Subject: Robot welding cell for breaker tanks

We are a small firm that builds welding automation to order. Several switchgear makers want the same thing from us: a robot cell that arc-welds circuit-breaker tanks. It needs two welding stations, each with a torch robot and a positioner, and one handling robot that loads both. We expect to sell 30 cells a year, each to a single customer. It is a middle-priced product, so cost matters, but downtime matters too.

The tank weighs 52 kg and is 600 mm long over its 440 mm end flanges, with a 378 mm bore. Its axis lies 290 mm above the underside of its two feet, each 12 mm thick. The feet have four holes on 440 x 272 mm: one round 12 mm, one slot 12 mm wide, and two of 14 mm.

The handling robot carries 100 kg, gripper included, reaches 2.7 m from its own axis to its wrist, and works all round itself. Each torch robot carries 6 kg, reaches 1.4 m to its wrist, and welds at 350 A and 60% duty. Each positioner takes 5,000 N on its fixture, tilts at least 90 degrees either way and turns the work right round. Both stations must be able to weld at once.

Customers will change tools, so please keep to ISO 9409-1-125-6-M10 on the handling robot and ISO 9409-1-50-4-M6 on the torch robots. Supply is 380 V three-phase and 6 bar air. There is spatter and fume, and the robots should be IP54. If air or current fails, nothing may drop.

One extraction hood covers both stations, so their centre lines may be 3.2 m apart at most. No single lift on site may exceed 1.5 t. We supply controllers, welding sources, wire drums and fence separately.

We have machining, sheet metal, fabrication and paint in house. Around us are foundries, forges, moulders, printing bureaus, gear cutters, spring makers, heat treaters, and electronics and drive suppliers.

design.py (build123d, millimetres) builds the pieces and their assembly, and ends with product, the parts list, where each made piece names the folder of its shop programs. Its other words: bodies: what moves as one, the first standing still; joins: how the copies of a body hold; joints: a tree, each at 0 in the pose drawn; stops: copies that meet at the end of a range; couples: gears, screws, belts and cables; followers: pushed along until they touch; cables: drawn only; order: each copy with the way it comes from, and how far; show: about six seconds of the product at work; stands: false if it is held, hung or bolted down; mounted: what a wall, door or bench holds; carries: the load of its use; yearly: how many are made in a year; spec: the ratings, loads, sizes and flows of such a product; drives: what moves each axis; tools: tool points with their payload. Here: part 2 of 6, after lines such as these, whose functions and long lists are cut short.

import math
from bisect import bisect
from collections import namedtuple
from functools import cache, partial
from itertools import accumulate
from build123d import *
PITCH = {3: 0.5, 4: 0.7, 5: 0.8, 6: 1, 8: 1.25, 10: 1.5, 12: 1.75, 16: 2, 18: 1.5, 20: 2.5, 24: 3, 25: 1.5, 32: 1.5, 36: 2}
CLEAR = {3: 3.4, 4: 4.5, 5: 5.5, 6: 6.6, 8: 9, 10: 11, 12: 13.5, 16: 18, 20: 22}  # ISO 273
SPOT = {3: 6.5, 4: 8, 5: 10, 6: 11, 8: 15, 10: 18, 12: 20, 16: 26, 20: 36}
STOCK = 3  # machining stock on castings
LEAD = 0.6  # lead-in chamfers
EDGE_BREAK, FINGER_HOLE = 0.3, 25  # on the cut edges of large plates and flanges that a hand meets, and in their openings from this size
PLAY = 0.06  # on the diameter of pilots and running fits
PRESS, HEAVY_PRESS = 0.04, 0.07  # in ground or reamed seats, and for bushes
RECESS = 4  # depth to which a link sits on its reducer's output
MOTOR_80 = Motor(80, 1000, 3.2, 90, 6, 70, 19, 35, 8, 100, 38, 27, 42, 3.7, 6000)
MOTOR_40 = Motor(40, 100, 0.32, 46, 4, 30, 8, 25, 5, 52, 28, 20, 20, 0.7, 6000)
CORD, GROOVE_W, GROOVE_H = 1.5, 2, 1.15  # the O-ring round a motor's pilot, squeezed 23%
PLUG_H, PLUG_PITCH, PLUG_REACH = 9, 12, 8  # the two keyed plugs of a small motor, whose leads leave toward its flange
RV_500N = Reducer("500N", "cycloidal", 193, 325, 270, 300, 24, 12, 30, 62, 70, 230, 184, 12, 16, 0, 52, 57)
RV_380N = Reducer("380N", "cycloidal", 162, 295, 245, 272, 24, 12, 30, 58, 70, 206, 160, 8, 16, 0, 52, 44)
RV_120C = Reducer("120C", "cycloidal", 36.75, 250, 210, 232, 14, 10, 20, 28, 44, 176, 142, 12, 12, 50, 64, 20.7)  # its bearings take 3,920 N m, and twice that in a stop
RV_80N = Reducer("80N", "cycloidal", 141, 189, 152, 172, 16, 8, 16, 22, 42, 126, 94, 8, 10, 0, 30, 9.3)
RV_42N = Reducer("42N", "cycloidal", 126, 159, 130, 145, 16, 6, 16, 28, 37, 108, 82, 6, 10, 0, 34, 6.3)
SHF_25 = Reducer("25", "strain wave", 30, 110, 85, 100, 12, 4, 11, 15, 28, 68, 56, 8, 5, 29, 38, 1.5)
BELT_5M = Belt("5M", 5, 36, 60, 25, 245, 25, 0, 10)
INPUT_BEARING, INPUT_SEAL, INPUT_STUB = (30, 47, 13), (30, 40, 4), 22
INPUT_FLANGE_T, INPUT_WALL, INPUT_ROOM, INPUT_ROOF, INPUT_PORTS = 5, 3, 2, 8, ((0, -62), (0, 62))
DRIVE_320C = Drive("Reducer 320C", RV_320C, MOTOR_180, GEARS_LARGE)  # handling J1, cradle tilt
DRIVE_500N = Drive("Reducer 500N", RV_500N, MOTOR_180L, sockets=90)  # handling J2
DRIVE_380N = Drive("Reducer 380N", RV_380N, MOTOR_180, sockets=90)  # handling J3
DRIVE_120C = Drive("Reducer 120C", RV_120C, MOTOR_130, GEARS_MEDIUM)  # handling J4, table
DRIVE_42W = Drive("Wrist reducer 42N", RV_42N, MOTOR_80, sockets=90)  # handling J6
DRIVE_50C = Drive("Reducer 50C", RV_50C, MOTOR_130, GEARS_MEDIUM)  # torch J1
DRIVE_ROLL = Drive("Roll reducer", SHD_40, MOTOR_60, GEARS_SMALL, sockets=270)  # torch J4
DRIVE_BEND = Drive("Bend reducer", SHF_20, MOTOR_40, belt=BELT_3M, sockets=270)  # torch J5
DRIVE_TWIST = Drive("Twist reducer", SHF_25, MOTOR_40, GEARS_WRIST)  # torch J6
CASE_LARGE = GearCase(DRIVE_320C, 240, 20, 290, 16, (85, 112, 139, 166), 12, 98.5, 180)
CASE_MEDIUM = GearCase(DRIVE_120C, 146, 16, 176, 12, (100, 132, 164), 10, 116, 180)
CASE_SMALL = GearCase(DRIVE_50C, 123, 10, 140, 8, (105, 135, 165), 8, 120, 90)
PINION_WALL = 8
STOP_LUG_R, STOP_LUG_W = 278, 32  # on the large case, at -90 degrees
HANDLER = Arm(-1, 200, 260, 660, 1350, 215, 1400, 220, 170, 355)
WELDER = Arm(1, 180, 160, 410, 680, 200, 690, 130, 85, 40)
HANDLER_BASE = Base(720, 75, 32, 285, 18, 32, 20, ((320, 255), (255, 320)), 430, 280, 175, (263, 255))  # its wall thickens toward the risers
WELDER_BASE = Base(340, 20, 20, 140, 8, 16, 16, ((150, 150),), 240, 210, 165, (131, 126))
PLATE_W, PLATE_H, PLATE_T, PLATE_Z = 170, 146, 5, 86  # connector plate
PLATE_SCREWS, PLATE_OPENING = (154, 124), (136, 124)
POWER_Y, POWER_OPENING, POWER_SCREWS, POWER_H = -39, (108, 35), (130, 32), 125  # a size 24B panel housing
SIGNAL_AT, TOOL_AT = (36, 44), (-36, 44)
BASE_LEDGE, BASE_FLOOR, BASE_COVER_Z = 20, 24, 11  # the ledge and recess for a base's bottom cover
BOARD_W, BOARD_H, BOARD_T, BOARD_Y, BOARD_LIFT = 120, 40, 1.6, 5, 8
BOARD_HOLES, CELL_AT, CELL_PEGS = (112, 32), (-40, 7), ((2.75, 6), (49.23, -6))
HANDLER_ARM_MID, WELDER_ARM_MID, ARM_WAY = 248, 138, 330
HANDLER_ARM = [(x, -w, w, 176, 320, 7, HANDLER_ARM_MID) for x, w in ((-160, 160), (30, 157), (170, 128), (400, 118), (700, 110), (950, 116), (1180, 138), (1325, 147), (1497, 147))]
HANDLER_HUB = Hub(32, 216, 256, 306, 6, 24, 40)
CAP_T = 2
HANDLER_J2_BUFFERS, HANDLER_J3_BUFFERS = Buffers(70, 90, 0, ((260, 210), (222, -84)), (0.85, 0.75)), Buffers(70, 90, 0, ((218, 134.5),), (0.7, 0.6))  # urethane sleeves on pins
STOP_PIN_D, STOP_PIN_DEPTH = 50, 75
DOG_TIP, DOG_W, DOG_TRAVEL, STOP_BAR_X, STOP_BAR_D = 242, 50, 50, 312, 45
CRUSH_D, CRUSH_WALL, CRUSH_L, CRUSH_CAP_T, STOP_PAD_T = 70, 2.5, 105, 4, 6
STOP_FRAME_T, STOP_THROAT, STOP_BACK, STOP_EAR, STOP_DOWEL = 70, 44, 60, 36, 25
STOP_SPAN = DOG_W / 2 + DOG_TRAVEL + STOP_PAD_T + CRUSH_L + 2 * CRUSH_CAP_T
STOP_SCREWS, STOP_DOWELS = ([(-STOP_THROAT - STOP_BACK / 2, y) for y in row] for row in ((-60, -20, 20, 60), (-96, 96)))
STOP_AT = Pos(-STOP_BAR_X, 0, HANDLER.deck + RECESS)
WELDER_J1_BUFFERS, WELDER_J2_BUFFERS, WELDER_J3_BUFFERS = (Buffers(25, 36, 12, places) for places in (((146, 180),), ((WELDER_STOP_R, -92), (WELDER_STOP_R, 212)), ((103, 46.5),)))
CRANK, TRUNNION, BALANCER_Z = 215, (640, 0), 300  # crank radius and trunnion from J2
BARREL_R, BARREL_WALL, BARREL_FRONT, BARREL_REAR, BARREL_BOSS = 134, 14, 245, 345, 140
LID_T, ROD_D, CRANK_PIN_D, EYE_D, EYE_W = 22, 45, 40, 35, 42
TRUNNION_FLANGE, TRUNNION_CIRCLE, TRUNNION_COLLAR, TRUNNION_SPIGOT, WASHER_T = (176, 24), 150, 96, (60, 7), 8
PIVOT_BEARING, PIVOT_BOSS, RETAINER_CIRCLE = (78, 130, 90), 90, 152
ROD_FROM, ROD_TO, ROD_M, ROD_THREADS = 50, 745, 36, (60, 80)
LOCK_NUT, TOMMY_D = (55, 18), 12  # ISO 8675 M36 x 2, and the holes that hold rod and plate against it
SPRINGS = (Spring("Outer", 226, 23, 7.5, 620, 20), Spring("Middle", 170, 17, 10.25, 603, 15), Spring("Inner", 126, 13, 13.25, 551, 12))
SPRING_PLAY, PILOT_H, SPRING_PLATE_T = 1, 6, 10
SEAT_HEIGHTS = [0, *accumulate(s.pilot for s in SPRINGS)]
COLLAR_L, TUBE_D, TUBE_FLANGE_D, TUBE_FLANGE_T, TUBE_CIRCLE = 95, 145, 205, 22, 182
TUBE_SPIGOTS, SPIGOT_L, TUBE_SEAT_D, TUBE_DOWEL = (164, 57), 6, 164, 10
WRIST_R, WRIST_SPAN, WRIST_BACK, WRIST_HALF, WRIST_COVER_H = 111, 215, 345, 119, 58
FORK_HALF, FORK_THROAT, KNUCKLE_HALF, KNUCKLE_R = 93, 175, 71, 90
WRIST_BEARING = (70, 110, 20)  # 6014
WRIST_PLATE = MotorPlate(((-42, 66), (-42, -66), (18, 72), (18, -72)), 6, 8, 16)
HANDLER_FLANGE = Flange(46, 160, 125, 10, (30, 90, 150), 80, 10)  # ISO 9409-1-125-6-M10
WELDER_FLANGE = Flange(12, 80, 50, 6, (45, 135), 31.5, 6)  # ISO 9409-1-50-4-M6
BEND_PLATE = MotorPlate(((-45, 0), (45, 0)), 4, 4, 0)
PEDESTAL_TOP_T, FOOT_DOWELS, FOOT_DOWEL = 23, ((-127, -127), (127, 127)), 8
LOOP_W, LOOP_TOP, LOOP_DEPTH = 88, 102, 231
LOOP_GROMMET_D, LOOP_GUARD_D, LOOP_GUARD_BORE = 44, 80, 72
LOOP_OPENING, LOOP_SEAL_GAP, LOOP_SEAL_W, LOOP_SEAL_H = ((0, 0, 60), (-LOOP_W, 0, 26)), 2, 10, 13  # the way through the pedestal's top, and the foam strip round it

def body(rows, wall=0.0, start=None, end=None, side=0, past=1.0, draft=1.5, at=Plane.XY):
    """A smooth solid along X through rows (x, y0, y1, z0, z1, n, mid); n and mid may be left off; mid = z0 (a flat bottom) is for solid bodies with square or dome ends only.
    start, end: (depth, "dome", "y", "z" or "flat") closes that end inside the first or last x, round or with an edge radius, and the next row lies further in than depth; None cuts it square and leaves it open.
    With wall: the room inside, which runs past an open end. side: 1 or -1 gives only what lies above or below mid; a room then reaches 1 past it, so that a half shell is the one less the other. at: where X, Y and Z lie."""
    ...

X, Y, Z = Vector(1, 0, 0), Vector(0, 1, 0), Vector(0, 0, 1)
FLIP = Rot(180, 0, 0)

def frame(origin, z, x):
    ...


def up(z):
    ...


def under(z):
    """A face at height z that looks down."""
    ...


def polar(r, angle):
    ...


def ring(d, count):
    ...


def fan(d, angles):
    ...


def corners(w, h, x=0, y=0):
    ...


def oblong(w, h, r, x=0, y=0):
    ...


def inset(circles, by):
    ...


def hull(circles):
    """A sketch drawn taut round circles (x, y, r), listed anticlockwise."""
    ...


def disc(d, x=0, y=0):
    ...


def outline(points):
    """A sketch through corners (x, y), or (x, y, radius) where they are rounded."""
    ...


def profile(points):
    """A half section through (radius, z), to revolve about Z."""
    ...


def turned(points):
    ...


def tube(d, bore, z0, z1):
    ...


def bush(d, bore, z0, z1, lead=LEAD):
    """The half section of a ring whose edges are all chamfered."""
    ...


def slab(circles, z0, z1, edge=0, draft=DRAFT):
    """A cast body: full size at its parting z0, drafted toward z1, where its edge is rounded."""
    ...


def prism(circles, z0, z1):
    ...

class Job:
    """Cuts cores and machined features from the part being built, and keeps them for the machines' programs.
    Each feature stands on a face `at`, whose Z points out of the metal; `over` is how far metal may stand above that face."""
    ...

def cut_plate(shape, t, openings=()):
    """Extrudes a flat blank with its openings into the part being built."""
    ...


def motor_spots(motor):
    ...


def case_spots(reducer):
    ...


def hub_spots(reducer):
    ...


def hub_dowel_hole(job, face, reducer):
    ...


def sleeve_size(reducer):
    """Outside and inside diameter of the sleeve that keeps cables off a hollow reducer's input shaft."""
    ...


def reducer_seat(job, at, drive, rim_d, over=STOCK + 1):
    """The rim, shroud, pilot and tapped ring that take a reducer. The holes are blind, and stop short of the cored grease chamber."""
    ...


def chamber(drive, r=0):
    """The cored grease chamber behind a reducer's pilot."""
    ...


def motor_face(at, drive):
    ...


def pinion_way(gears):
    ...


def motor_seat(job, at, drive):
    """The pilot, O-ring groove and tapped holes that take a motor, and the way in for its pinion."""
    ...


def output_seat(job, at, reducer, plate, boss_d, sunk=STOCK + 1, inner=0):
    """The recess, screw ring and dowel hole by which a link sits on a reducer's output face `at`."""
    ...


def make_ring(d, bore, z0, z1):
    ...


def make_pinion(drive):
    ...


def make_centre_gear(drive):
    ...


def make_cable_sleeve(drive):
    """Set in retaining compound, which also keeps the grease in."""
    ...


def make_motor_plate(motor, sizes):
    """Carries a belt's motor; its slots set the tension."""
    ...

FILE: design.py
def make_gear_case(case):
    drive, half = case.drive, case.drive.motor.frame / 2 + 4
    sunk = case.screw + 1
    with BuildPart() as housing:
        add(slab([(0, 0, case.r)], drive.floor, drive.rim + STOCK, case.wall / 2))
        lobe = [(drive.offset + half - 20, side * (half - 20), 20) for side in (-1, 1)]
        add(slab([(0, 0, case.r), *lobe], drive.floor, drive.face - STOCK, 6))
        if case is CASE_SMALL:
            add(slab([(10 - case.r, 0, 20), (-case.r - 8, 0, 14)], drive.floor, drive.rim - 2, 3))  # meets the J1 buffer
            add(slab([(drive.offset, 0, pinion_way(drive.gears) / 2 + PINION_WALL)], drive.floor, drive.gear_top + 3 + 1.5 * PINION_WALL, 6))  # bulge round the pinion
        if case is CASE_LARGE:
            add(slab(oblong(STOP_LUG_W + 5, 56, 6, 0, 26 - STOP_LUG_R), drive.floor, drive.rim + STOCK, 2))  # meets the J1 stop's dog, or the tilt buffers
        job = Job(housing)
        job.core(chamber(drive, case.r - case.wall))
        reducer_seat(job, Pos(), drive, 2 * (STOP_LUG_R if case is CASE_LARGE else case.r) + 4)
        job.zero_hole(up(drive.rim - 14), case.r - 3, case.zero)
        job.face("back", under(drive.face), 2 * math.hypot(drive.offset + half, half))
        motor_seat(job, Pos(), drive)
        job.bolts("case screws", up(drive.floor - sunk), fan(case.circle, case.angles), case.screw, drive.floor - sunk - drive.face + STOCK, sunk + 1)
        job.reamed("dowels", under(drive.face), fan(case.circle, [case.dowel_angle]), case.dowel, case.dowel + 1)
        job.bore("sleeve seat", under(drive.face), sleeve_size(drive.reducer)[0], drive.floor - drive.face + 1, through=True)
        if case is CASE_MEDIUM:
            job.taps("hose clamp", hose_boss(case), [(0, 0)], 10, case.r - drive.reducer.d / 2 - 3, 1)
        if case is CASE_SMALL:
            job.taps("hose clamp", TURRET_CLAMP.at, [(0, 0)], TURRET_CLAMP.screw, over=1, deep=1.3)
        job.taps("grease plugs", under(drive.face), grease_ports(case), 8)
        job.holes("grease ways", under(drive.face), grease_ports(case), 6, drive.floor - drive.face + 1)
    return job.done()


def hose_boss(case):
    return Rot(0, 0, -90) * frame((case.r - 2, 0, case.drive.rim / 2), X, Z)


def grease_ports(case):
    """Inlet and outlet, in the back of the case on each side of the motor."""
    return fan(2 * (case.r - case.wall - 10), [52])


def gear_case_seat(job, at, case, wall, through=False):
    """Tapped holes, dowels and the cable hole in the face `at` that carries a gear case."""
    job.taps("case screws", at, fan(case.circle, case.angles), case.screw, wall if through else 0, deep=2.2 if case is CASE_SMALL else 2)
    job.reamed("dowels", at, fan(case.circle, [case.dowel_angle]), case.dowel - 0.02, case.dowel)
    job.holes("cable way", at, [(0, 0)], sleeve_size(case.drive.reducer)[1], wall)


def make_large_pinion():
    return make_pinion(DRIVE_320C)


def make_large_centre_gear():
    return make_centre_gear(DRIVE_320C)


def make_medium_pinion():
    return make_pinion(DRIVE_120C)


def make_medium_centre_gear():
    return make_centre_gear(DRIVE_120C)


def make_small_pinion():
    return make_pinion(DRIVE_ROLL)


def make_small_centre_gear():
    return make_centre_gear(DRIVE_ROLL)


def make_wrist_pinion():
    return make_pinion(DRIVE_TWIST)


def make_wrist_centre_gear():
    return make_centre_gear(DRIVE_TWIST)


def make_cable_sleeve_320c():
    return make_cable_sleeve(DRIVE_320C)


def make_cable_sleeve_120c():
    return make_cable_sleeve(DRIVE_120C)


def make_cable_sleeve_50c():
    return make_cable_sleeve(DRIVE_50C)


def make_cable_sleeve_40():
    return make_cable_sleeve(DRIVE_ROLL)


def make_cable_sleeve_25():
    return make_cable_sleeve(DRIVE_TWIST)


def make_cable_sleeve_20():
    return make_cable_sleeve(DRIVE_BEND)


def make_gear_case_320c():
    return make_gear_case(CASE_LARGE)


def make_gear_case_120c():
    return make_gear_case(CASE_MEDIUM)


def make_gear_case_50c():
    return make_gear_case(CASE_SMALL)


def make_motor_plate_80():
    return make_motor_plate(MOTOR_80, WRIST_PLATE)


def make_motor_plate_40():
    return make_motor_plate(MOTOR_40, BEND_PLATE)


# ---------------------------------------------------------------- bases and upper arms of both arms
def foot_spots(b):
    return [p for x, y in b.bolts for p in corners(2 * x, 2 * y)]


def plate_face(b):
    return frame((-b.nose, 0, PLATE_Z), -X, -Y)


def union_face(b):
    return frame((50 - b.nose, 1 - b.nose_w / 2, PLATE_Z - 18), -Y, X)


def earth_face(b):
    """On top of the nose, or beside the connector plate where the J1 stop stands there."""
    return frame((-b.nose, 30 - b.nose_w / 2, b.nose_h - 45), -X, -Y) if b is HANDLER_BASE else frame((35 - b.nose, 30 - b.nose_w / 2, b.nose_h - 2), Z, -Y)


def base_mouth(b):
    return b.r - b.wall - BASE_LEDGE


def base_cover_spots(b):
    return ring(2 * base_mouth(b) + 16, 6)


def base_hub(arm):
    return under(arm.deck) * Rot(0, 0, 90 - 90 * arm.way)


def make_base(b, arm, case, buffers=None):
    """A bell on a square foot; the J1 reducer is screwed to it from below, and the connectors sit at its rear, -X."""
    r, top, sole = case.drive.reducer, arm.deck + RECESS, STOCK
    pad_w = b.foot / 2 - min(min(p) for p in b.bolts) + 2 * b.bolt
    with BuildPart() as base:
        revolve(profile([(0, sole), (b.r, sole), (b.r - 6, top - 0.45 * (b.r - case.r) - 22, 14), (case.r + 1, top - 18, 8), (case.r, top + STOCK), (0, top + STOCK)]), Axis.Z)
        add(slab(oblong(b.nose + 5.6, b.nose_w, 16, -(b.nose + 5.6) / 2), sole, b.nose_h, 12))
        add(slab(oblong(b.foot, b.foot, b.corner), sole, b.pad + 2, 4))
        add([slab(oblong(pad_w, pad_w, min(b.corner, pad_w / 2 - 1), *p), sole, -STOCK) for p in corners(b.foot - pad_w - 4, b.foot - pad_w - 4)])
        if arm is HANDLER:
            add(slab(oblong(STOP_BACK + 14, b.nose_w - 14, 12, STOP_SCREWS[0][0] - STOP_BAR_X + 2), b.nose_h - 14, top + STOCK, 3))  # carries the J1 stop
        else:
            buffer_ears(0, 0, buffers, b.nose_h - 10, arm.deck - 2)
        job = Job(base)
        bell = turned([(0, -20), (base_mouth(b) - 2, -20), (base_mouth(b), sole), (base_mouth(b), BASE_FLOOR + 4), (b.hollow[0], BASE_FLOOR + 4, 4), (b.hollow[1], arm.deck - b.top - 22, 10), (case.r - b.wall - 12, arm.deck - b.top - 2, 10), (0, arm.deck - b.top - 2)])
        trunk = oblong(b.nose - 16, b.nose_w - 2 * b.wall, 10, 8 - b.nose / 2)
        job.core(bell + slab(trunk, BASE_FLOOR - 2, b.nose_h - b.wall - 6, 4) - tube(2 * (b.r - b.wall), 2 * base_mouth(b), sole, BASE_FLOOR + 4))
        job.core(plate_face(b) * prism(oblong(*PLATE_OPENING, 6), -20, 12))
        job.core(tube(r.bore + 10, 0, arm.deck - b.top - 5, top + STOCK) + slab([(0, 0, r.bore / 2 + 5)], top + STOCK, top + 25))
        output_seat(job, base_hub(arm), r, b.top, 2 * case.r + 4)
        job.zero_hole(up(top - 8), case.r, 90)
        job.bore("cover recess", under(sole), 2 * (b.r - b.wall - 3), BASE_COVER_Z - sole, STOCK + 4)
        job.taps("cover screws", under(BASE_COVER_Z), base_cover_spots(b), 5)
        for p in corners(b.foot - pad_w - 4, b.foot - pad_w - 4):
            job.flat("foot pad", Pos(*p) * FLIP, pad_w + 4, pad_w + 4, STOCK + 1)
        job.holes("foot bolts", up(b.pad), foot_spots(b), CLEAR[b.bolt], b.pad + STOCK, over=3, spot=SPOT[b.bolt] + 2)
        job.holes("tooling holes", up(b.pad + 2), corners(0.33 * b.foot, 0.9 * b.foot), 8.5, b.pad + 2)
        if arm is HANDLER:
            job.flat("stop seat", STOP_AT * Pos(STOP_SCREWS[0][0], 0), STOP_BACK + 24, b.nose_w, STOCK + 1)
            job.taps("stop screws", STOP_AT, STOP_SCREWS, 16)
            job.reamed("stop dowels", STOP_AT, STOP_DOWELS, STOP_DOWEL - 0.02, STOP_DOWEL)
        else:
            buffer_seats(job, up(arm.deck - 2), buffers)
            job.reamed("foot dowels", FLIP, [(x, -y) for x, y in FOOT_DOWELS], FOOT_DOWEL, FOOT_DOWEL + 1)
        job.flat("connector face", plate_face(b), b.nose_w + 4, 2 * PLATE_Z + 4)
        job.taps("connector plate", plate_face(b), corners(*PLATE_SCREWS), 5)
        job.taps("union", union_face(b), [(0, 0)], 18, b.wall + 1)
        if arm is WELDER:
            job.face("earth face", earth_face(b), 22)
        job.taps("earth", earth_face(b), [(0, 0)], 6, b.wall + 4)
    return job.done()


def make_handler_base():
    return make_base(HANDLER_BASE, HANDLER, CASE_LARGE)


def make_welder_base():
    return make_base(WELDER_BASE, WELDER, CASE_SMALL, WELDER_J1_BUFFERS)


def make_base_cover(b, openings=()):
    return make_flat(disc(2 * (b.r - b.wall - 4)), CAP_T, [*openings, *(disc(CLEAR[5], *p) for p in base_cover_spots(b))])


def make_handler_base_cover():
    return make_base_cover(HANDLER_BASE)


def make_welder_base_cover():
    return make_base_cover(WELDER_BASE, [disc(LOOP_GUARD_D), disc(LOOP_GROMMET_D, -LOOP_W)])


def make_pedestal_seal():
    """Stuck under a torch arm's base cover, and drawn as it lies squeezed on the pedestal's top."""
    with BuildPart() as seal:
        cut_plate(hull(inset(LOOP_OPENING, -LOOP_SEAL_GAP - LOOP_SEAL_W)), BASE_COVER_Z - CAP_T, [hull(inset(LOOP_OPENING, -LOOP_SEAL_GAP))])
    return seal.part


STOP_AXIS = frame((0, 0, STOP_FRAME_T / 2), Y, X)
STOP_BAR_SCREWS = [(0, side * (STOP_SPAN + STOP_EAR / 2)) for side in (1, -1)]


def make_stop_frame():
    """A back and two ears, open toward the turret."""
    end, rear = STOP_SPAN + STOP_EAR, -STOP_THROAT - STOP_BACK
    half = [(-STOP_THROAT, STOP_SPAN, 6), (38, STOP_SPAN, 3), (38, end, 6), (-28, end, 10), (-STOP_THROAT, end + 10, 10), (rear, end + 10, 30)]
    with BuildPart() as stop:
        cut_plate(outline([*half, *((x, -y, r) for x, y, r in half[::-1])]), STOP_FRAME_T)
        job = Job(stop)
        job.break_edges()
        job.bolts("screws", up(STOP_FRAME_T), STOP_SCREWS, 16, STOP_FRAME_T)
        job.reamed("dowels", FLIP, STOP_DOWELS, STOP_DOWEL, STOP_DOWEL + 1)
        for side in (1, -1):
            job.reamed("bar", STOP_AXIS * frame((0, 0, side * end), Z * side, X), [(0, 0)], STOP_BAR_D, STOP_EAR, through=True)
        job.bolts("cross screws", up(STOP_FRAME_T), STOP_BAR_SCREWS, 10, STOP_FRAME_T / 2)
        job.taps("cross screw threads", FLIP, STOP_BAR_SCREWS, 10, STOP_FRAME_T / 3)
    return job.done()


def make_stop_bar():
    r, end = STOP_BAR_D / 2 - 0.1, STOP_SPAN + STOP_EAR
    form = [(0, -end), (r - 1.5, -end), (r, 1.5 - end), (r, end - 1.5), (r - 1.5, end), (0, end)]
    with BuildPart() as bar:
        revolve(profile(form), Axis.Z)
        job = Job(bar, form)
        job.holes("cross screws", frame((0, r, 0), Y, X), STOP_BAR_SCREWS, CLEAR[10], STOP_BAR_D)
    return job.done()


def make_stop_dog():
    """Drawn about the bar; its heel runs along the frame's back, which keeps it from turning."""
    nose, heel = STOP_BAR_X - DOG_TIP, 1.5 - STOP_THROAT
    with BuildPart() as dog:
        cut_plate(hull(oblong(nose - heel, STOP_FRAME_T - 6, 4, (nose + heel) / 2)), DOG_W)
        job = Job(dog)
        job.reamed("bar", up(DOG_W), [(0, 0)], STOP_BAR_D, DOG_W, through=True)
    return job.done()


def make_crush_tube():
    return make_ring(CRUSH_D, CRUSH_D - 2 * CRUSH_WALL, 0, CRUSH_L)


def make_crush_cap():
    """Centres an end of a crush tube on the bar."""
    r, spigot, hole, top = CRUSH_D / 2 + 1, CRUSH_D / 2 - CRUSH_WALL - 0.2, STOP_BAR_D / 2 + 0.1, CRUSH_CAP_T + 3
    form = [(hole + LEAD, 0), (r - LEAD, 0), (r, LEAD), (r, CRUSH_CAP_T), (spigot, CRUSH_CAP_T), (spigot, top - LEAD), (spigot - LEAD, top), (hole + LEAD, top), (hole, top - LEAD), (hole, LEAD)]
    with BuildPart() as cap:
        revolve(profile(form), Axis.Z)
    return Job(cap, form).done()


def make_connector_plate(tool):
    """Power has a connector of another shape than signals and tool, so that its plug fits neither of their sockets."""
    with BuildPart() as plate:
        cut_plate(hull(oblong(PLATE_W, PLATE_H, 8)), PLATE_T, [hull(oblong(*POWER_OPENING, 3, 0, POWER_Y)), *(disc(CLEAR[5], *p) for p in corners(*PLATE_SCREWS))])
        job = Job(plate)
        job.taps("power connector", up(PLATE_T), corners(*POWER_SCREWS, 0, POWER_Y), 4, PLATE_T)
        job.taps("signal socket", up(PLATE_T), [SIGNAL_AT], 32, PLATE_T)
        job.taps("tool socket", up(PLATE_T), [TOOL_AT], tool, PLATE_T)
        job.taps("board spacers", up(PLATE_T), corners(*BOARD_HOLES, 0, BOARD_Y), 3, PLATE_T)
    return job.done()


def make_handler_connector_plate():
    return make_connector_plate(25)


def make_welder_connector_plate():
    return make_connector_plate(32)


def make_power_connector():
    """A panel housing with its inserts, and the hood with its cable gland and two locking levers."""
    with BuildPart() as connector:
        extrude(hull(oblong(140, 43, 4)), 4)
        extrude(hull(oblong(118, 43, 6)), POWER_H - 25)
        fillet(connector.faces().sort_by(Axis.Z)[-1].edges(), 5)
        add([prism(oblong(POWER_OPENING[0] - 3, POWER_OPENING[1] - 2, 3), -10, 0), tube(40, 0, 0, POWER_H)])
        add([prism(oblong(12, 50, 3, side * 52), 16, 44) for side in (1, -1)])
        with Locations(corners(*POWER_SCREWS)):
            Hole(CLEAR[4] / 2)
    return connector.part


def make_panel_socket(m):
    """A keyed round socket with a threaded neck, and its plug."""
    r = m / 2
    with BuildPart() as socket:
        revolve(profile([(0, -10), (r, -10), (r, 0), (r + 4, 0), (r + 4, 6), (r + 1, 6), (r + 1, 16), (r + 4, 16), (r + 4, 40), (r - 1, 46), (r - 1, 62), (0, 62)]), Axis.Z)
    return socket.part


COUPLING_L, COUPLING_Z = 56, 9


def make_lead_coupling():
    """Two keyed plug pairs on one stud, where a wrist's leads part from the harness."""
    with BuildPart() as coupling:
        extrude(hull(oblong(COUPLING_L, 2 * PLUG_PITCH + 6, 3)), 2 * COUPLING_Z)
        add(tube(8, 0, -6, 0))
    return coupling.part


UNION_IN, UNION_OUT, LUG_L, LUG_H = 24, 22, 26, 7


def make_union():
    """A push-in bulkhead union for air or shielding gas, with an M18 x 1.5 body."""
    with BuildPart() as union:
        with BuildSketch():
            RegularPolygon(11, 6, major_radius=False)
        extrude(amount=8)
        add([tube(18, 0, -UNION_IN, 0), tube(15, 0, 0, UNION_OUT)])
        Hole(2.5)
    return union.part


def make_earth_lug():
    with BuildPart() as lug:
        extrude(hull([(0, 0, 6), (7, 0, 3.5)]), 1)
        add([prism(oblong(3, 6, 1, 8.5), 0, LUG_H), frame((7, 0, LUG_H), X, Y) * tube(8, 0, 0, LUG_L - 7)])
        Hole(3.2)
    return lug.part


def make_grommet(d, bore, t):
    r = d / 2
    with BuildPart() as grommet:
        revolve(profile([(bore / 2, 2), (r + 3, 2), (r + 3, 0), (r, 0), (r, -t), (r + 1, -t), (r - 0.5, -t - 2), (bore / 2, -t - 2)]), Axis.Z)
    return grommet.part


def make_spacer():
    with BuildPart() as spacer:
        with BuildSketch():
            RegularPolygon(2.75, 6, major_radius=False)
        extrude(amount=BOARD_LIFT)
        add(tube(3, 0, -PLATE_T, 0))
        add(tube(3, 0, 2, BOARD_LIFT), mode=Mode.SUBTRACT)
    return spacer.part


def make_battery_board():
    with BuildPart() as board:
        cut_plate(outline(corners(BOARD_W, BOARD_H)), BOARD_T, [*(disc(3.2, *p) for p in corners(*BOARD_HOLES)), *(Pos(*CELL_AT) * disc(2.64, *p) for p in CELL_PEGS)])
    return board.part


def cap_spots(hub):
    return ring((hub.pocket + hub.cap) / 2, 4)

def arm_hub(job, x, r, arm, hub, reducer, top, hollow=0):
    """One end of an upper arm: its seat on the reducer, the pocket for the screws, and the recess for the cap."""
    floor = arm.side + hub.plate + 2
    wall = [(hollow, floor, 10), (hollow, hub.cap_z - 24, 8), (hub.pocket / 2, hub.cap_z - 20)] if hollow else [(hub.pocket / 2 + 3, floor, 2.5)]
    job.core(Pos(x, 0) * turned([(0, floor), *wall, (hub.pocket / 2 - 2, top + 25), (0, top + 25)]))
    job.core(Pos(x, 0) * turned([(0, arm.side + 2), (18, arm.side + 2), (16, arm.side - 30), (0, arm.side - 30)]))
    output_seat(job, Pos(x, 0, arm.side), reducer, hub.plate, reducer.d + 30, inner=24)
    job.bore("cap recess", Pos(x, 0, top), hub.cap + 2, top - hub.cap_z, 2)
    job.taps("cap screws", Pos(x, 0, hub.cap_z), cap_spots(hub), hub.cap_screw)
    job.taps("grease plug", Pos(x, 0, floor), [(0, 0)], hub.plug, hub.plate)
    job.zero_hole(Pos(x, 0, arm.side + 4), r, (90 if x else -90) * arm.way)
    if not x:
        job.taps("earth", arm_earth(arm, hub), [(0, 0)], 6, over=STOCK, deep=1.8, spot=22)


def arm_earth(arm, hub):
    """The bare spot in the shoulder's pocket for the upper arm's earth terminal."""
    return Pos(hub.earth, 0, arm.side + hub.plate + 1)


def make_cap(hub, openings=()):
    with BuildPart() as cap:
        cut_plate(disc(hub.cap), CAP_T, [*openings, *(disc(CLEAR[hub.cap_screw], *p) for p in cap_spots(hub))])
    return Job(cap).done()


def buffer_spots(buffers):
    return [polar(*place) for place in buffers.places]


def buffer_ears(x, y, buffers, z0, z1):
    root, tip = (share * buffers.d for share in buffers.ear)
    add([Pos(x, y) * slab([(*polar(r - buffers.d, angle), root), (*polar(r, angle), tip)], z0, z1 + 2) for r, angle in buffers.places])


def buffer_seats(job, at, buffers, deep=0):
    for p in buffer_spots(buffers):
        job.face("buffer seat", at * Pos(*p), buffers.d + 2, 10)
        if not buffers.screw:
            cored = [(*p, STOP_PIN_D / 2 - STOCK)]
            job.core(at * (slab(cored, -deep, 25) + slab(cored, -deep, -deep - 25)))
            job.bore("stop pin", at * Pos(*p), STOP_PIN_D, STOP_PIN_DEPTH, 1, fit=True)
    if buffers.screw:
        job.taps("buffers", at, buffer_spots(buffers), buffers.screw)


def make_stop_pin():
    """Pressed to the floor of its socket. It bears the drive's peak torque, and bends to take up an overrun at speed."""
    return make_shaft([(STOP_PIN_D + HEAVY_PRESS, -STOP_PIN_DEPTH, HANDLER_J2_BUFFERS.h)])


def make_buffer(buffers):
    with BuildPart() as buffer:
        revolve(profile([(0, -1.5 * buffers.screw), (buffers.screw / 2, -1.5 * buffers.screw), (buffers.screw / 2, 0), (buffers.d / 2, 0), (buffers.d / 2, buffers.h, 3), (0, buffers.h)]), Axis.Z)
    return buffer.part


EAR = -16  # a buffer's seat, from the reducer's output face


def side_parting(arm, drive):
    return arm.side - drive.reducer.out + drive.face + STOCK


def side_barrel(x, y, r, arm, drive, buffers):
    """The barrel round a J2 or J3 reducer, with the pad for its motor. It gives the reducer's seat and the casting's parting."""
    seat = arm.side - drive.reducer.out
    parting = side_parting(arm, drive)
    add(slab([(x, y, r)], parting, seat + drive.rim + STOCK, (r - drive.reducer.d / 2) / 3))
    add(slab(oblong(drive.motor.frame + 6, drive.motor.frame + 6, drive.motor.frame / 8, x, y), parting, parting - 2 * STOCK))
    buffer_ears(x, y, buffers, parting, arm.side + EAR)
    return Pos(x, y, seat), parting


def side_seats(job, at, r, drive, buffers, zero):
    job.core(at * chamber(drive, r - 0.11 * r))
    reducer_seat(job, at, drive, 2 * r + 4)
    job.flat("motor face", motor_face(at, drive), drive.motor.frame + 10, drive.motor.frame + 10, STOCK + 1)
    motor_seat(job, at, drive)
    buffer_seats(job, at * up(drive.reducer.out + EAR), buffers, drive.reducer.out + EAR - drive.face - STOCK)
    job.zero_hole(at * up(drive.rim - 12), 0.975 * r, zero)


def case_top(arm, case):
    """Height of the back of an arm's J1 gear case."""
    return arm.deck + case.drive.reducer.out - case.drive.face


# ---------------------------------------------------------------- handling arm
HANDLER_FOOT = frame((0, case_top(HANDLER, CASE_LARGE), 0), -Y, -Z)
PIVOT = (TRUNNION[0] - HANDLER.out, TRUNNION[1] + HANDLER.up)
PIVOT_TOP, PIVOT_FOOT, ROLL_ANGLE = 113, 4, 55
ROLL_FACE = frame((-HANDLER.roll + RV_120C.out - DRIVE_120C.face, HANDLER.offset, 0), -X, (0, *polar(1, -ROLL_ANGLE)))
ROLL_BUSH = ROLL_FACE * under(-18)  # shuts the way through J4 to the wrist's belt, and holds the leads where their twist begins
STAND_FACE, STAND_SCREWS = Pos(0, 132, 8) * FLIP, ((-28, 0), (28, 0))
WRIST_END = frame((WRIST_BACK, 0, 0), X, Y)
ELBOW_PLUGS = [Rot(0, 0, angle) * frame((167, 0, 76), X, Z) for angle in range(-60, 31, 30)]  # blanked holes round the back of the elbow


def make_handler_shoulder():
    """The upper half of the turret: J2 barrel, foot, and the arm that carries the balancer."""
    foot, x2, y2, r = HANDLER_FOOT.position.Y, -HANDLER.out, HANDLER.up, 184
    neck = [(x2, y2, 150), (-160, foot + 30, 28), (60, foot + 30, 28)]
    tail = [(20, foot + 62, 58), (140, foot + 52, 48), (*PIVOT, 76)]
    sole = oblong(370, 54, 10, 0, foot + 21.2)
    with BuildPart() as shoulder:
        seat, parting = side_barrel(x2, y2, r, HANDLER, DRIVE_500N, HANDLER_J2_BUFFERS)
        add([slab(neck, parting, 150, 18), slab(tail, parting, 110, 18), slab([(*PIVOT, PIVOT_BOSS)], parting, PIVOT_TOP, 6), slab([(*PIVOT, PIVOT_BOSS - 2)], parting, PIVOT_FOOT - STOCK)])
        add(slab(sole, parting, 162, 4) + slab(sole, parting, -42, 4))
        job = Job(shoulder)
        well = [(-165, foot + 62, 16), (20, foot + 68, 22), (-45, foot + 165, 18), (-95, foot + 225, 16), (-180, foot + 125, 16)]
        pocket = [(75, foot + 85, 30), (140, foot + 80, 28), (PIVOT[0] - 98, PIVOT[1] - 82, 34)]
        for room, depth in ((well, 128), (pocket, 45)):
            job.core(slab(room, parting, depth, 8) + slab(room, parting, -25) - [slab([(x2, y2, r + 4)], -30, 160)])
        lip = [(*PIVOT, PIVOT_BEARING[1] / 2 - 8)]
        job.core(slab(lip, parting, PIVOT_TOP + 25, draft=1.1) + slab(lip, parting, -25))
        side_seats(job, seat, r, DRIVE_500N, HANDLER_J2_BUFFERS, 180)
        job.taps("harness clamp", SHOULDER_CLAMP.at, [(0, 0)], SHOULDER_CLAMP.screw)
        job.face("pivot back", Pos(*PIVOT) * under(PIVOT_FOOT), 2 * PIVOT_BOSS)
        job.bore("bearing seat", Pos(*PIVOT) * under(PIVOT_FOOT), PIVOT_BEARING[1] - PRESS, PIVOT_BEARING[2], 1, fit=True)
        job.taps("retainer screws", Pos(*PIVOT) * under(PIVOT_FOOT), ring(RETAINER_CIRCLE, 6), 8)
        job.holes("tooling holes", up(150), [(-60, foot + 110)], 8.5, 25)
        job.holes("tooling holes", up(110), [(230, foot + 165)], 8.5, 68)
        job.flat("foot", frame((0, foot, 60), -Y, X), 400, 210)
        gear_case_seat(job, HANDLER_FOOT, CASE_LARGE, 70)
    return job.done()


def make_handler_upper_arm():
    ends, mid = dict(start=(160, "z"), end=(147, "z")), HANDLER_ARM_MID
    lug, name_pad = [(0, -60, 88), (0, -CRANK, 42)], 856
    with BuildPart() as arm:
        add(body(HANDLER_ARM, **ends))
        add([slab([(x, 0, r)], mid, HANDLER.side - RECESS - STOCK) + slab([(x, 0, r)], mid, mid + 14, 6) for x, r in ((0, 170), (HANDLER.upper, 156))])
        add(slab(lug, mid, mid + 26, 5) + slab(lug, mid, mid - 33, 5) + slab([(0, -CRANK, 35)], mid, mid + 33))
        job = Job(arm)
        job.core(body([(x, -w, w, 186 if 300 < x < 1000 else 208, 302, 8, mid) for x, w in ((85, 50), (190, 112), (400, 108), (700, 102), (950, 107), (1150, 123), (1270, 50))]))
        job.core(slab(oblong(52, 86, 12, name_pad), 296, 309, 4, 8))  # keeps the wall even under the pad
        job.core(slab(oblong(560, 130, 25, 625), 311, 345, draft=8) - slab(oblong(62, 96, 16, name_pad), 310, 318, 3, 8))  # name panel, with a raised pad at its upper end
        job.core(slab([(ARM_WAY, 0, 38)], 215, 150, draft=3))  # cable way
        arm_hub(job, 0, 168, HANDLER, HANDLER_HUB, RV_500N, 320, 146)
        arm_hub(job, HANDLER.upper, 154, HANDLER, HANDLER_HUB, RV_380N, 320, 135)
        job.core(slab(oblong(90, 92, 12, HANDLER.upper - 108), 262, 345))  # hose window
        job.face("crank face", Pos(0, -CRANK, mid + 30), 96)
        job.face("crank back", Pos(0, -CRANK) * under(mid - 30), 62)
        job.reamed("crank pin", Pos(0, -CRANK, mid + 30), [(0, 0)], CRANK_PIN_D, 60, through=True)
    return job.done()


def make_handler_shoulder_cap():
    return make_cap(HANDLER_HUB)


def make_handler_elbow_cap():
    return make_cap(HANDLER_HUB, [hull(oblong(140, 92, 10, -90))])


def make_handler_elbow():
    r, front = 169, ROLL_FACE.position.X
    cheek = [(0, 10, 152), (front + 22.5, 300, 28), (front + 22.5, 100, 28)]
    with BuildPart() as elbow:
        seat, parting = side_barrel(0, 0, r, HANDLER, DRIVE_380N, HANDLER_J3_BUFFERS)
        add(slab(cheek, parting, 146, 20))
        add(slab([(-20, -130, 30), (42, -208, 12), (50, -120, 30)], parting, 135, 6))  # lug
        with BuildSketch(Plane.XY.offset(parting)), Locations((front + 17, 185)):
            RectangleRounded(45, 170, 8)
        with BuildSketch(Plane.XY.offset(-56)), Locations((front + 17, 148)):
            RectangleRounded(40, 76, 8)
        loft()
        add(slab(oblong(90, 34, 12, 0, STAND_FACE.position.Y), parting, parting - 2 * STOCK))
        job = Job(elbow)
        for pocket in ([(front + 62, 212, 16), (-80, 186, 16), (front + 68, 245, 22)], [(front + 50, 90, 17)]):
            job.core(slab(pocket, parting, 126, 8) + slab(pocket, parting, -20))
        side_seats(job, seat, r, DRIVE_380N, HANDLER_J3_BUFFERS, 0)
        for at in ELBOW_PLUGS:
            job.taps("equipment holes", at, [(0, 0)], 12, over=1, deep=1.2)
        job.flat("stand pad", STAND_FACE, 94, 38, STOCK + 1)
        job.taps("stand screws", STAND_FACE, STAND_SCREWS, 8)
        job.holes("tooling holes", up(146), [(front + 78, 228)], 8.5, 25)
        job.holes("tooling holes", up(135), [(36, -186)], 9.5, 125)
        job.flat("front", frame((front, 200, 45), -X, -Y), 270, 206)
        gear_case_seat(job, ROLL_FACE, CASE_MEDIUM, 60)
    return job.done()


def make_hose_stand():
    """Stands behind the elbow and carries the junction box."""
    with BuildPart() as stand:
        cut_plate(outline([(-45, 16, 8), (45, 16, 8), (45, -16, 8), (20, -40, 20), (30, -185, 15), (100, -185, 8), (100, -232, 8), (-125, -232, 8), (-125, -195, 8), (-55, -185, 15), (-20, -40, 20), (-45, -16, 8)]), 8, [disc(30, -10, -206), *(disc(CLEAR[8], *p) for p in STAND_SCREWS)])
        job = Job(stand)
        job.taps("junction box", up(8), [(-100, -212), (80, -212)], 6, 8)
    return job.done()


class HoseClamp(namedtuple("HoseClamp", "at d height reach screw")):
    @property
    def eye(self):
        return frame((self.reach, 0, self.height), Y, X)

    @property
    def ring(self):
        return self.at * self.eye


ROLL_CLAMP = HoseClamp(hose_boss(CASE_MEDIUM) * up(0.5), 42, 40, 90, 10)
SHOULDER_CLAMP = HoseClamp(Pos(172 - HANDLER.out, HANDLER.up) * under(side_parting(HANDLER, DRIVE_500N)), 46, 34, 0, 8)
FOREARM_CLAMP = HoseClamp(frame((TUBE_D / 2, 0, 340), X, Y), 28, 104 - TUBE_D / 2, 0, 8)


def make_hose_clamp(c):
    with BuildPart() as clamp:
        add([tube(c.screw, 0, -c.screw, 0), tube(2 * c.screw, 0, 0, c.height - c.d / 2)])
        if c.reach:
            add(prism([(0, 0, 15), (c.reach, 0, 15)], 6, c.height - c.d / 2 - 1))
        add(c.eye * tube(c.d + 18, 0, -18, 18))
        add(c.eye * tube(c.d + 1, 0, -18, 18), mode=Mode.SUBTRACT)
    return clamp.part


JUNCTION_L = 156


def make_terminal_block():
    """It has one socket in the end of the junction box and one in its floor."""
    with BuildPart() as block:
        extrude(outline(corners(100, 30, JUNCTION_L / 2 - 50)), 27)
    return block.part


def make_junction_box():
    with BuildPart() as box:
        extrude(hull(oblong(200, 36, 6)), 6)
        extrude(hull(oblong(JUNCTION_L, 44, 6)), 48)
        add(make_terminal_block(), mode=Mode.SUBTRACT)
        with Locations((-90, 0), (90, 0)):
            Hole(CLEAR[6] / 2)
    return box.part


def make_forearm_collar():
    """Joins the forearm to the J4 reducer, whose screws go in through its bore."""
    r, mouth = RV_120C, TUBE_SPIGOTS[0] / 2
    form = [(r.hub / 2 + LEAD, -RECESS), (122, -RECESS), (124, -2), (124, 14), (108, 40), (104, COLLAR_L - 1), (103, COLLAR_L), (mouth + LEAD, COLLAR_L), (mouth, COLLAR_L - LEAD), (mouth, 20), (27, 20), (25, 18), (25, 1), (26, 0), (r.hub / 2, 0), (r.hub / 2, LEAD - RECESS)]
    with BuildPart() as collar:
        revolve(profile(form), Axis.Z)
        job = Job(collar, form)
        job.bolts("hub screws", under(0), hub_spots(r), r.hub_screw, 20)
        job.taps("forearm screws", up(COLLAR_L), ring(TUBE_CIRCLE + 4, 8), 10, deep=2.1)
        hub_dowel_hole(job, under(0), r)
        job.zero_hole(up(6), 124, CASE_MEDIUM.zero + ROLL_ANGLE)
    return job.done()


FOREARM_L, TUBE_DOWELS = HANDLER.fore - WRIST_BACK - HANDLER.roll - COLLAR_L, ((-TUBE_CIRCLE / 2, 0), (TUBE_CIRCLE / 2, 0))


def make_handler_forearm():
    r, rim, t, end = TUBE_D / 2, TUBE_FLANGE_D / 2, TUBE_FLANGE_T, FOREARM_L
    neck = TUBE_SEAT_D / 2 + 0.5  # the necks run out into the turned screw seats without a step
    with BuildPart() as forearm:
        revolve(profile([(0, -12), (rim + 1, -12), (rim + 1, t + 2), (neck, t + 4), (r, t + 30, 40), (r, end - 135, 30), (r + 9, end - 118, 20), (r + 9, end - t - 7), (neck, end - t - 4), (rim, end - t - 2), (rim, end + 12), (0, end + 12)]), Axis.Z)
        extrude(profile([(0, -11.5), (110, -8.5), (110, end + 8.5), (0, end + 11.5), (-110, end + 8.5), (-110, -8.5)]), 110, both=True, mode=Mode.INTERSECT)
        job = Job(forearm)
        job.core(turned([(0, -52), (r - 8, -48), (r - 8, end - t - 5, 10), (22, end - t - 2, 3), (22, end + 48), (0, end + 50)]))
        for name, at, spigot in zip(("root", "tip"), (FLIP, up(end)), TUBE_SPIGOTS):
            job.bore(name + " flange", at, 2 * rim + 10, 0, 14, inner=spigot - PLAY)
            job.face(name + " spigot", at * up(SPIGOT_L), spigot + 1, 8)
            job.bore(name + " screw seat", at * under(-t), 2 * rim + 10, 0, 6, inner=TUBE_SEAT_D)
        chamfer([edge for edge in forearm.edges().filter_by(GeomType.CIRCLE) if edge.radius > rim - 1], EDGE_BREAK)
        job.taps("hose clamp", FOREARM_CLAMP.at, [(0, 0)], FOREARM_CLAMP.screw, 9)
        job.bolts("root screws", FLIP, ring(TUBE_CIRCLE + 4, 8), 10, t)
        job.bolts("tip screws", up(end), ring(TUBE_CIRCLE, 8), 10, t)
        job.reamed("dowels", up(end), TUBE_DOWELS, TUBE_DOWEL - 0.02, TUBE_DOWEL)
    return job.done()


WRIST_OUTLINE = [(0, 0, WRIST_R), (WRIST_SPAN, 0, WRIST_R)]
WRIST_COVER_SCREWS = [*fan(2 * WRIST_R - 19, [135]), *((x, side * (WRIST_R - 10.5)) for x in (100,) for side in (1, -1)), *((WRIST_SPAN + x, y) for x, y in fan(2 * WRIST_R - 19, [33]))]
KNUCKLE_SEAT = under(KNUCKLE_HALF + RV_80N.out)
WRIST_COUPLING = Pos(130, 0) * under(-WRIST_HALF)


def make_wrist_housing():
    """A fork with the J5 reducer in one cheek, a bearing in the other, and the J5 motor across its root."""
    r, half, motor_x = RV_80N, WRIST_HALF, BELT_5M.span
    gap = oblong(FORK_THROAT + 150, 300, 25, (FORK_THROAT - 150) / 2)
    end = oblong(2 * (WRIST_BACK + 5), 300, 10)
    with BuildPart() as housing:
        add(slab(WRIST_OUTLINE, 0, half + STOCK) + slab(WRIST_OUTLINE, 0, -half - STOCK))
        add((WRIST_END * turned([(0, -125), (108, -125), (104, 8), (0, 8)])) & (slab(end, 0, half) + slab(end, 0, -half)))
        job = Job(housing)
        bosses = [slab([(0, 0, 100)], side * (FORK_HALF + 1), side * (KNUCKLE_HALF + RECESS + 3), 3, 10) for side in (1, -1)]
        job.core(slab(gap, 0, FORK_HALF, 15) + slab(gap, 0, -FORK_HALF, 15) - bosses)
        room = [(FORK_THROAT + 36, -72, 22), (FORK_THROAT + 95, -45, 28), (FORK_THROAT + 95, 45, 28), (FORK_THROAT + 36, 72, 22)]
        job.core(slab(room, 0, half - 20, 12) + slab(room, 0, 20 - half, 12) + slab([(motor_x, 0, 61)], 0, half + 30) + slab([(motor_x, 0, 61)], 0, -half - 30))
        for side in (Pos(), FLIP):
            job.flat("side", side * Pos(WRIST_SPAN / 2, 0, half), WRIST_SPAN + 2 * WRIST_R, 2 * WRIST_R, STOCK + 1)
            job.taps("cover screws", side * up(half), WRIST_COVER_SCREWS, 5, deep=2.4)
        seat = KNUCKLE_SEAT * under(r.flange)
        job.bore("reducer flange", up(half), r.d + 1, half - seat.position.Z, 1)
        job.bore("reducer pilot", seat, r.pilot, 21, 1, fit=True, through=True)
        job.taps("reducer screws", seat, case_spots(r), r.screw, 19)
        job.bore("bearing seat", FLIP * up(half), WRIST_BEARING[1] - PRESS, half - KNUCKLE_HALF - 14, 1, fit=True)
        job.bore("trunnion way", FLIP * up(KNUCKLE_HALF + 14), WRIST_BEARING[1] - 8, 9, 1, through=True)
        job.taps("motor plate", Pos(motor_x, 0, half), WRIST_PLATE.slots, WRIST_PLATE.screw)
        job.taps("lead coupling", WRIST_COUPLING, [(0, 0)], 8, deep=1.2)
        job.zero_hole(up(-half + 14), WRIST_R - 3, 90)
        job.flat("end", WRIST_END, 216, 216)
        job.taps("forearm screws", WRIST_END, ring(TUBE_CIRCLE, 8), 10, deep=2.1)
        job.holes("cable way", WRIST_END, [(0, 0)], TUBE_SPIGOTS[1] + 3, 55)
        job.reamed("dowels", WRIST_END, TUBE_DOWELS, TUBE_DOWEL, TUBE_DOWEL + 1)
    return job.done()


def make_cover(circles, height, edge, rim, screws, m, panel=None):
    """A cast cover on z = 0, whose screws sit in scallops round its edge."""
    with BuildPart() as cover:
        add(slab(circles, -STOCK, height, edge, 3))
        if panel:
            add(slab(panel, height - 1, height + 4, 3, 30))
        job = Job(cover)
        room = slab(inset(circles, rim), -STOCK, height - 4.5, max(edge - rim, 3), 3) - [slab([(*p, 2.6 * m)], height, -STOCK) for p in screws]
        if panel:
            room += slab(inset(panel, 3), height - 5, height - 0.5, 0, 30)
        job.core(room + slab(inset(circles, rim + 3 * m), -STOCK, -25))
        box = hull(circles).bounding_box()
        job.flat("rim", Pos(box.center()) * FLIP, box.size.X + 4, box.size.Y + 4, STOCK + 1)
        job.holes("screws", up(2 * m), screws, CLEAR[m], 2 * m + STOCK, over=height - 2 * m, spot=3.6 * m if m > 4 else 13)
    return job.done()


def make_wrist_cover():
    return make_cover(inset(WRIST_OUTLINE, 3), WRIST_COVER_H, 28, 5, WRIST_COVER_SCREWS, 5, [(-24, 0, 52), (WRIST_SPAN, 0, 76)])


HAND_SEAT = frame((HANDLER_FLANGE.t + RV_42N.out - HANDLER.hand, 0, 0), -X, Y)
HAND_OUTLET = HAND_SEAT * frame((-RV_42N.pilot / 2 - 12, 0, -RV_42N.back - 6), -X, Z)  # lets grease and air out between the J6 reducer and the motor disc
DISC_SCREWS = [polar(56, 24 + 90 * k) for k in range(4)]


def make_handler_knuckle():
    """The wrist body: a pot that holds the J6 motor, with a hub to each side."""
    drive, half = DRIVE_42W, KNUCKLE_HALF + RECESS + STOCK
    tail = drive.face - MOTOR_80.stator - MOTOR_80.brake - MOTOR_80.encoder - 37
    with BuildPart() as knuckle:
        add(HAND_SEAT * turned([(0, tail - 12), (66, tail - 9, 25), (74, -42), (KNUCKLE_R, -26, 6), (KNUCKLE_R, drive.rim + STOCK), (0, drive.rim + STOCK + 3)]))
        add(slab([(0, 0, 71)], 0, half) + slab([(0, 0, 71)], 0, -half))
        job = Job(knuckle)
        job.core(HAND_SEAT * (prism(oblong(88, 88, 10), drive.face - 30, drive.face + 5) + prism(oblong(29, 20, 3, 0, 42), drive.face - 30, drive.face + 5) + turned([(0, tail - 2), (53, tail - 2, 18), (56, tail + 90), (56, drive.face - 22, 3), (0, drive.face - 22)])))  # the wall stays thicker than the floor that it feeds
        job.core(slab([(0, 0, 17)], -40, -half - 22))
        reducer_seat(job, HAND_SEAT, drive, 184, STOCK + 4)
        job.bore("motor disc seat", HAND_SEAT * up(-drive.seat_depth), RV_42N.pilot, -drive.face - drive.seat_depth, 1)
        job.taps("motor disc", HAND_SEAT * up(drive.face), DISC_SCREWS, 5, deep=2.4)
        job.taps("grease outlet", HAND_OUTLET, [(0, 0)], 8, 13, over=12, spot=13)
        job.face("hub face", up(KNUCKLE_HALF + RECESS), 146)
        job.bore("hub recess", up(KNUCKLE_HALF + RECESS), RV_80N.hub, RECESS, 1, fit=True)
        job.taps("hub screws", up(KNUCKLE_HALF), hub_spots(RV_80N), RV_80N.hub_screw, KNUCKLE_HALF)
        hub_dowel_hole(job, up(KNUCKLE_HALF), RV_80N)
        job.zero_hole(up(5 - KNUCKLE_HALF), 69, 90)
        job.zero_hole(HAND_SEAT * up(drive.rim - 8), KNUCKLE_R, 0)
        job.face("trunnion face", FLIP * up(KNUCKLE_HALF + RECESS), 146)
        job.bore("trunnion recess", FLIP * up(KNUCKLE_HALF + RECESS), WRIST_BEARING[0], RECESS, 1, fit=True)
        job.taps("trunnion screws", FLIP * up(KNUCKLE_HALF), ring(52, 4), 6)
    return job.done()


def make_motor_disc():
    m, t, r = MOTOR_80, DRIVE_42W.floor - DRIVE_42W.face, RV_42N.pilot - PLAY
    a, groove = m.pilot / 2, m.pilot / 2 + GROOVE_W
    form = [(groove, 0), *bush(r, m.pilot, 0, t - 6)[1:-1], (a, GROOVE_H + 0.3), (a + 0.3, GROOVE_H), (groove, GROOVE_H)]
    with BuildPart() as plate:
        revolve(profile(form), Axis.Z)
        job = Job(plate, form)
        job.taps("motor screws", FLIP, motor_spots(m), m.screw, t - 6)
        job.bolts("disc screws", up(t - 6), DISC_SCREWS, 5, t - 6)
    return job.done()


def make_input_housing():
    """Sits on the J5 reducer's rear pilot, under its case screws, with a grease inlet and outlet. Its H7 seat slides over the bearing's standing outer ring."""
    r, seat, seal = RV_80N, INPUT_BEARING[1] / 2, INPUT_SEAL[1] / 2
    pilot, rim, boss, ceiling = r.pilot / 2, r.d / 2 - 0.5, seat + 10, r.back + INPUT_ROOM
    wall, roof, shoulder = pilot + INPUT_WALL, ceiling + INPUT_ROOF, ceiling + INPUT_BEARING[2]
    top = shoulder + 1 + INPUT_SEAL[2]
    form = [(pilot + 1, 0), (rim - LEAD, 0), (rim, LEAD), (rim, INPUT_FLANGE_T), (wall, INPUT_FLANGE_T), (wall, roof - 1), (wall - 1, roof), (boss, roof), (boss, top - 1), (boss - 1, top),
            (seal + LEAD, top), (seal, top - LEAD), (seal, shoulder), (seat, shoulder), (seat, ceiling + LEAD), (seat + LEAD, ceiling), (pilot, ceiling), (pilot, 2)]
    with BuildPart() as housing:
        revolve(profile(form), Axis.Z)
        job = Job(housing, form)
        job.bolts("screws", FLIP, case_spots(r), r.screw, INPUT_FLANGE_T)
        job.taps("grease plugs", up(roof), INPUT_PORTS, 8, INPUT_ROOF)
    return job.done()


def make_wrist_trunnion():
    r, pilot, top = WRIST_BEARING[0] / 2 + 0.01, (WRIST_BEARING[0] - PLAY) / 2, 14 + WRIST_BEARING[2]
    form = [(16, 0), (pilot - LEAD, 0), (pilot, LEAD), (pilot, 12), (r, 14), (r, top), (r + 5, top), (r + 5, top + 5), (r + 4, top + 6), (17, top + 6), (15, top + 4), (15, 1)]
    with BuildPart() as trunnion:
        revolve(profile(form), Axis.Z)
        job = Job(trunnion, form)
        job.bolts("screws", up(top + 6), ring(52, 4), 6, top + 6)
    return job.done()


def flange_grip(f, reducer):
    return f.t - reducer.hub_screw - 1 if reducer.bore else 18


def make_tool_flange(f, reducer):
    """ISO 9409-1 on its face; a hollow wrist's has a bore for the torch cable, the other a grease plug."""
    r, neck, hole, deep = f.d / 2, min(f.d / 2 - 1, 73), (reducer.bore or 20 - PITCH[20]) / 2, f.pin - 2
    form = [(reducer.hub / 2 + LEAD, -RECESS), (neck - 1, -RECESS), (neck, 1 - RECESS), (neck, f.t / 2 - 4), (r, f.t / 2), (r, f.t - 1), (r - 1, f.t), (f.recess / 2 + LEAD, f.t), (f.recess / 2, f.t - LEAD), (f.recess / 2, f.t - deep), (hole, f.t - deep), (hole, 0), (reducer.hub / 2, 0), (reducer.hub / 2, LEAD - RECESS)]
    with BuildPart() as flange:
        revolve(profile(form), Axis.Z)
        job = Job(flange, form)
        grip = flange_grip(f, reducer)
        job.bolts("hub screws", up(grip), hub_spots(reducer), reducer.hub_screw, grip, f.t - grip)
        job.taps("tool screws", up(f.t), fan(f.circle, f.angles), f.screw, f.t if reducer.bore else 0)
        if not reducer.bore:
            job.taps("grease plug", up(f.t - deep), [(0, 0)], 20, f.t - deep)
        job.reamed("pin", up(f.t), [(f.circle / 2, 0)], f.pin, f.pin + 0.5)
        hub_dowel_hole(job, under(0), reducer)
        job.zero_hole(up(f.t * 0.7), r, 180)
    return job.done()


def make_handler_flange():
    return make_tool_flange(HANDLER_FLANGE, RV_42N)


def make_welder_flange():
    return make_tool_flange(WELDER_FLANGE, SHF_25)


# The balancer lies along Z, from the crank toward its rear, with the trunnion at the origin, toward -X.
BARREL_PAD = frame((-BARREL_BOSS, 0, 0), -X, Y)
BARREL_PAD_SIZE, TRUNNION_SCREWS = (90, TRUNNION_FLANGE[0] + 14), fan(TRUNNION_CIRCLE, (67, 90, 113))
SPRING_FACE = ROD_TO - LOCK_NUT[1] - SPRING_PLATE_T


def make_balancer_barrel():
    r, inner = BARREL_R, BARREL_R - BARREL_WALL
    with BuildPart() as barrel:
        revolve(profile([(0, -BARREL_FRONT - STOCK - 4), (r, -BARREL_FRONT - STOCK), (r, BARREL_REAR - 8, 16), (0, BARREL_REAR)]), Axis.Z)
        add(frame((0, 0, 0), -X, Y) * slab(oblong(*BARREL_PAD_SIZE, 24), 110, BARREL_BOSS + STOCK, 2, 3))
        job = Job(barrel)
        job.core(turned([(0, -BARREL_FRONT - 154), (inner - 3, -BARREL_FRONT - 150), (inner - 3, -BARREL_FRONT + 30), (inner + 4, -BARREL_FRONT + 50), (inner + 4, -115), (inner - 3, -95), (inner - 3, 95), (inner + 4, 115), (inner + 4, BARREL_REAR - 20, 10), (0, BARREL_REAR - 12)]))
        job.face("mouth", under(-BARREL_FRONT), 2 * r + 4, STOCK + 5)
        job.bore("lid pilot", under(-BARREL_FRONT), 2 * inner - 2, 8, 1, fit=True)
        job.taps("lid screws", under(-BARREL_FRONT), ring(2 * r - 15, 8), 8)
        job.flat("trunnion pad", BARREL_PAD, *BARREL_PAD_SIZE)
        job.bore("trunnion recess", BARREL_PAD, TRUNNION_SPIGOT[0], TRUNNION_SPIGOT[1] + 1, 1, fit=True)
        job.taps("trunnion screws", BARREL_PAD, TRUNNION_SCREWS, 12, 29)
    return job.done()


def spring_seats(z, way):
    """The steps that seat and centre each spring, from the outer one inward."""
    return [(s.d / 2 - s.wire - SPRING_PLAY - lead, z + way * (seat + h)) for s, seat in zip(SPRINGS, SEAT_HEIGHTS) for lead, h in ((0, 0), (0, s.pilot - 2), (2, s.pilot))]


LID_TOP = PILOT_H + SEAT_HEIGHTS[-1]


def make_balancer_lid():
    r, pilot, hole = BARREL_R, BARREL_R - BARREL_WALL - 1 - PLAY / 2, ROD_D / 2 + 4
    form = [(hole + LEAD, -LID_T), (r - 2, -LID_T), (r, 2 - LID_T), (r, 0), (pilot, 0), (pilot, PILOT_H - 1), (pilot - 1, PILOT_H), *spring_seats(PILOT_H, 1), (hole + LEAD, LID_TOP), (hole, LID_TOP - LEAD), (hole, LEAD - LID_T)]
    with BuildPart() as lid:
        revolve(profile(form), Axis.Z)
        job = Job(lid, form)
        job.bolts("screws", under(-LID_T), ring(2 * r - 15, 8), 8, LID_T)
    return job.done()


def make_shaft(steps, *washer_screws, tommy=0):
    """A turned pin along Z from its steps (diameter, from, to), chamfered at both ends."""
    edge = [(d / 2, z) for d, *ends in steps for z in ends]
    (r0, z0), (r1, z1) = edge[0], edge[-1]
    form = [(0, z0), (r0 - 1.5, z0), (r0, z0 + 1.5), *edge[1:-1], (r1, z1 - 1.5), (r1 - 1.5, z1), (0, z1)]
    with BuildPart() as shaft:
        revolve(profile(form), Axis.Z)
        job = Job(shaft, form)
        if washer_screws:
            job.taps("washer screws", *washer_screws, deep=2.2)
        if tommy:
            job.holes("tommy hole", frame((0, ROD_D / 2, tommy), Y, X), [(0, 0)], TOMMY_D, ROD_D)
    return job.done()


def make_balancer_rod():
    """M36 x 2 at both ends."""
    front, rear = ROD_FROM + ROD_THREADS[0], ROD_TO - ROD_THREADS[1]
    return make_shaft([(ROD_M, ROD_FROM, front), (ROD_D, front, rear), (ROD_M, rear, ROD_TO)], tommy=front + 20)


def make_nut(m, flats, height):
    with BuildPart() as nut:
        with BuildSketch():
            RegularPolygon(flats / 2, 6, major_radius=False)
            Circle(m / 2, mode=Mode.SUBTRACT)
        extrude(amount=height)
    return nut.part


def make_crank_pin():
    """Pressed in from behind up to its head; the rod eye slides on from the front."""
    end = EYE_W + 0.5
    return make_shaft([(52, -68, -60), (CRANK_PIN_D + HEAVY_PRESS, -60, -5.5), (EYE_D - PLAY, -1, end)], up(end), [(0, 0)], 12)


def make_crank_washer():
    return make_flat(disc(58), WASHER_T, [disc(CLEAR[12])])


TRUNNION_L, WASHER_SCREWS = BALANCER_Z - BARREL_BOSS - PIVOT_FOOT, ring(48, 4)


def make_trunnion_pin():
    """Turned in one with the flange that is screwed to the barrel; the washer clamps the bearing's cones against its collar."""
    (flange, t), (spigot, deep), collar = TRUNNION_FLANGE, TRUNNION_SPIGOT, TRUNNION_COLLAR / 2
    pilot, journal, shoulder, end = (spigot - PLAY) / 2, (PIVOT_BEARING[0] - PRESS) / 2, TRUNNION_L - PIVOT_BEARING[2], TRUNNION_L - 0.2
    form = [(0, -deep), (pilot - 1, -deep), (pilot, 1 - deep), (pilot, 0), (flange / 2 - 1, 0), (flange / 2, 1), (flange / 2, t - 1), (flange / 2 - 1, t),
            (collar + 10, t), (collar + 3, t + 4), (collar, t + 14), (collar, shoulder), (journal + 2, shoulder), (journal, shoulder + 3), (journal, end - 1.5), (journal - 1.5, end), (0, end)]
    with BuildPart() as pin:
        revolve(profile(form), Axis.Z)
        job = Job(pin, form)
        job.bolts("flange screws", FLIP, TRUNNION_SCREWS, 12, t)
        job.taps("washer screws", up(end), WASHER_SCREWS, 12)
    return job.done()


def make_trunnion_washer():
    return make_flat(disc(TRUNNION_COLLAR + 2), 1.5 * WASHER_T, [disc(CLEAR[12], *p) for p in WASHER_SCREWS])


def make_pivot_cones():
    bore, d, width = PIVOT_BEARING
    with BuildPart() as cones:
        revolve(profile(bush((d + bore) / 2, bore, 0, width, 3.5)), Axis.Z)
    return cones.part


def make_bearing_retainer():
    return make_flat(disc(2 * PIVOT_BOSS - 2), WASHER_T, [disc(PIVOT_BEARING[1] - 16), *(disc(CLEAR[8], *p) for p in ring(RETAINER_CIRCLE, 6))])

def make_rod_eye():
    with BuildPart() as eye:
        add(frame((0, 0, 0), X, Y) * tube(82, 0, -21.8, EYE_W - 21.8))
        add(tube(56, 0, 28, ROD_FROM + ROD_M) & Solid.make_box(40, 60, 100, Plane((-20, -30, 0))))
        add([frame((0, 0, 0), X, Y) * tube(EYE_D, 0, -30, 30), tube(ROD_M, 0, ROD_FROM - 4, ROD_FROM + ROD_M)], mode=Mode.SUBTRACT)
    return eye.part


def make_spring_plate():
    r, top, seats = SPRINGS[0].d / 2 + 1, SPRING_PLATE_T, spring_seats(0, -1)[::-1]
    core, relief = (ROD_M - PITCH[ROD_M]) / 2, ROD_M / 2 + 0.5
    form = [(core, -7), (relief, -8), (relief, seats[0][1]), *seats, (r, 0), (r, top - 2), (r - 2, top), (core, top)]
    with BuildPart() as plate:
        revolve(profile(form), Axis.Z)
        job = Job(plate, form)
        job.taps("rod", up(top), [(0, 0)], ROD_M, top + 8)
        job.holes("tommy holes", up(top), [(-40, 0), (40, 0)], TOMMY_D, top + LID_TOP - PILOT_H)
    return job.done()
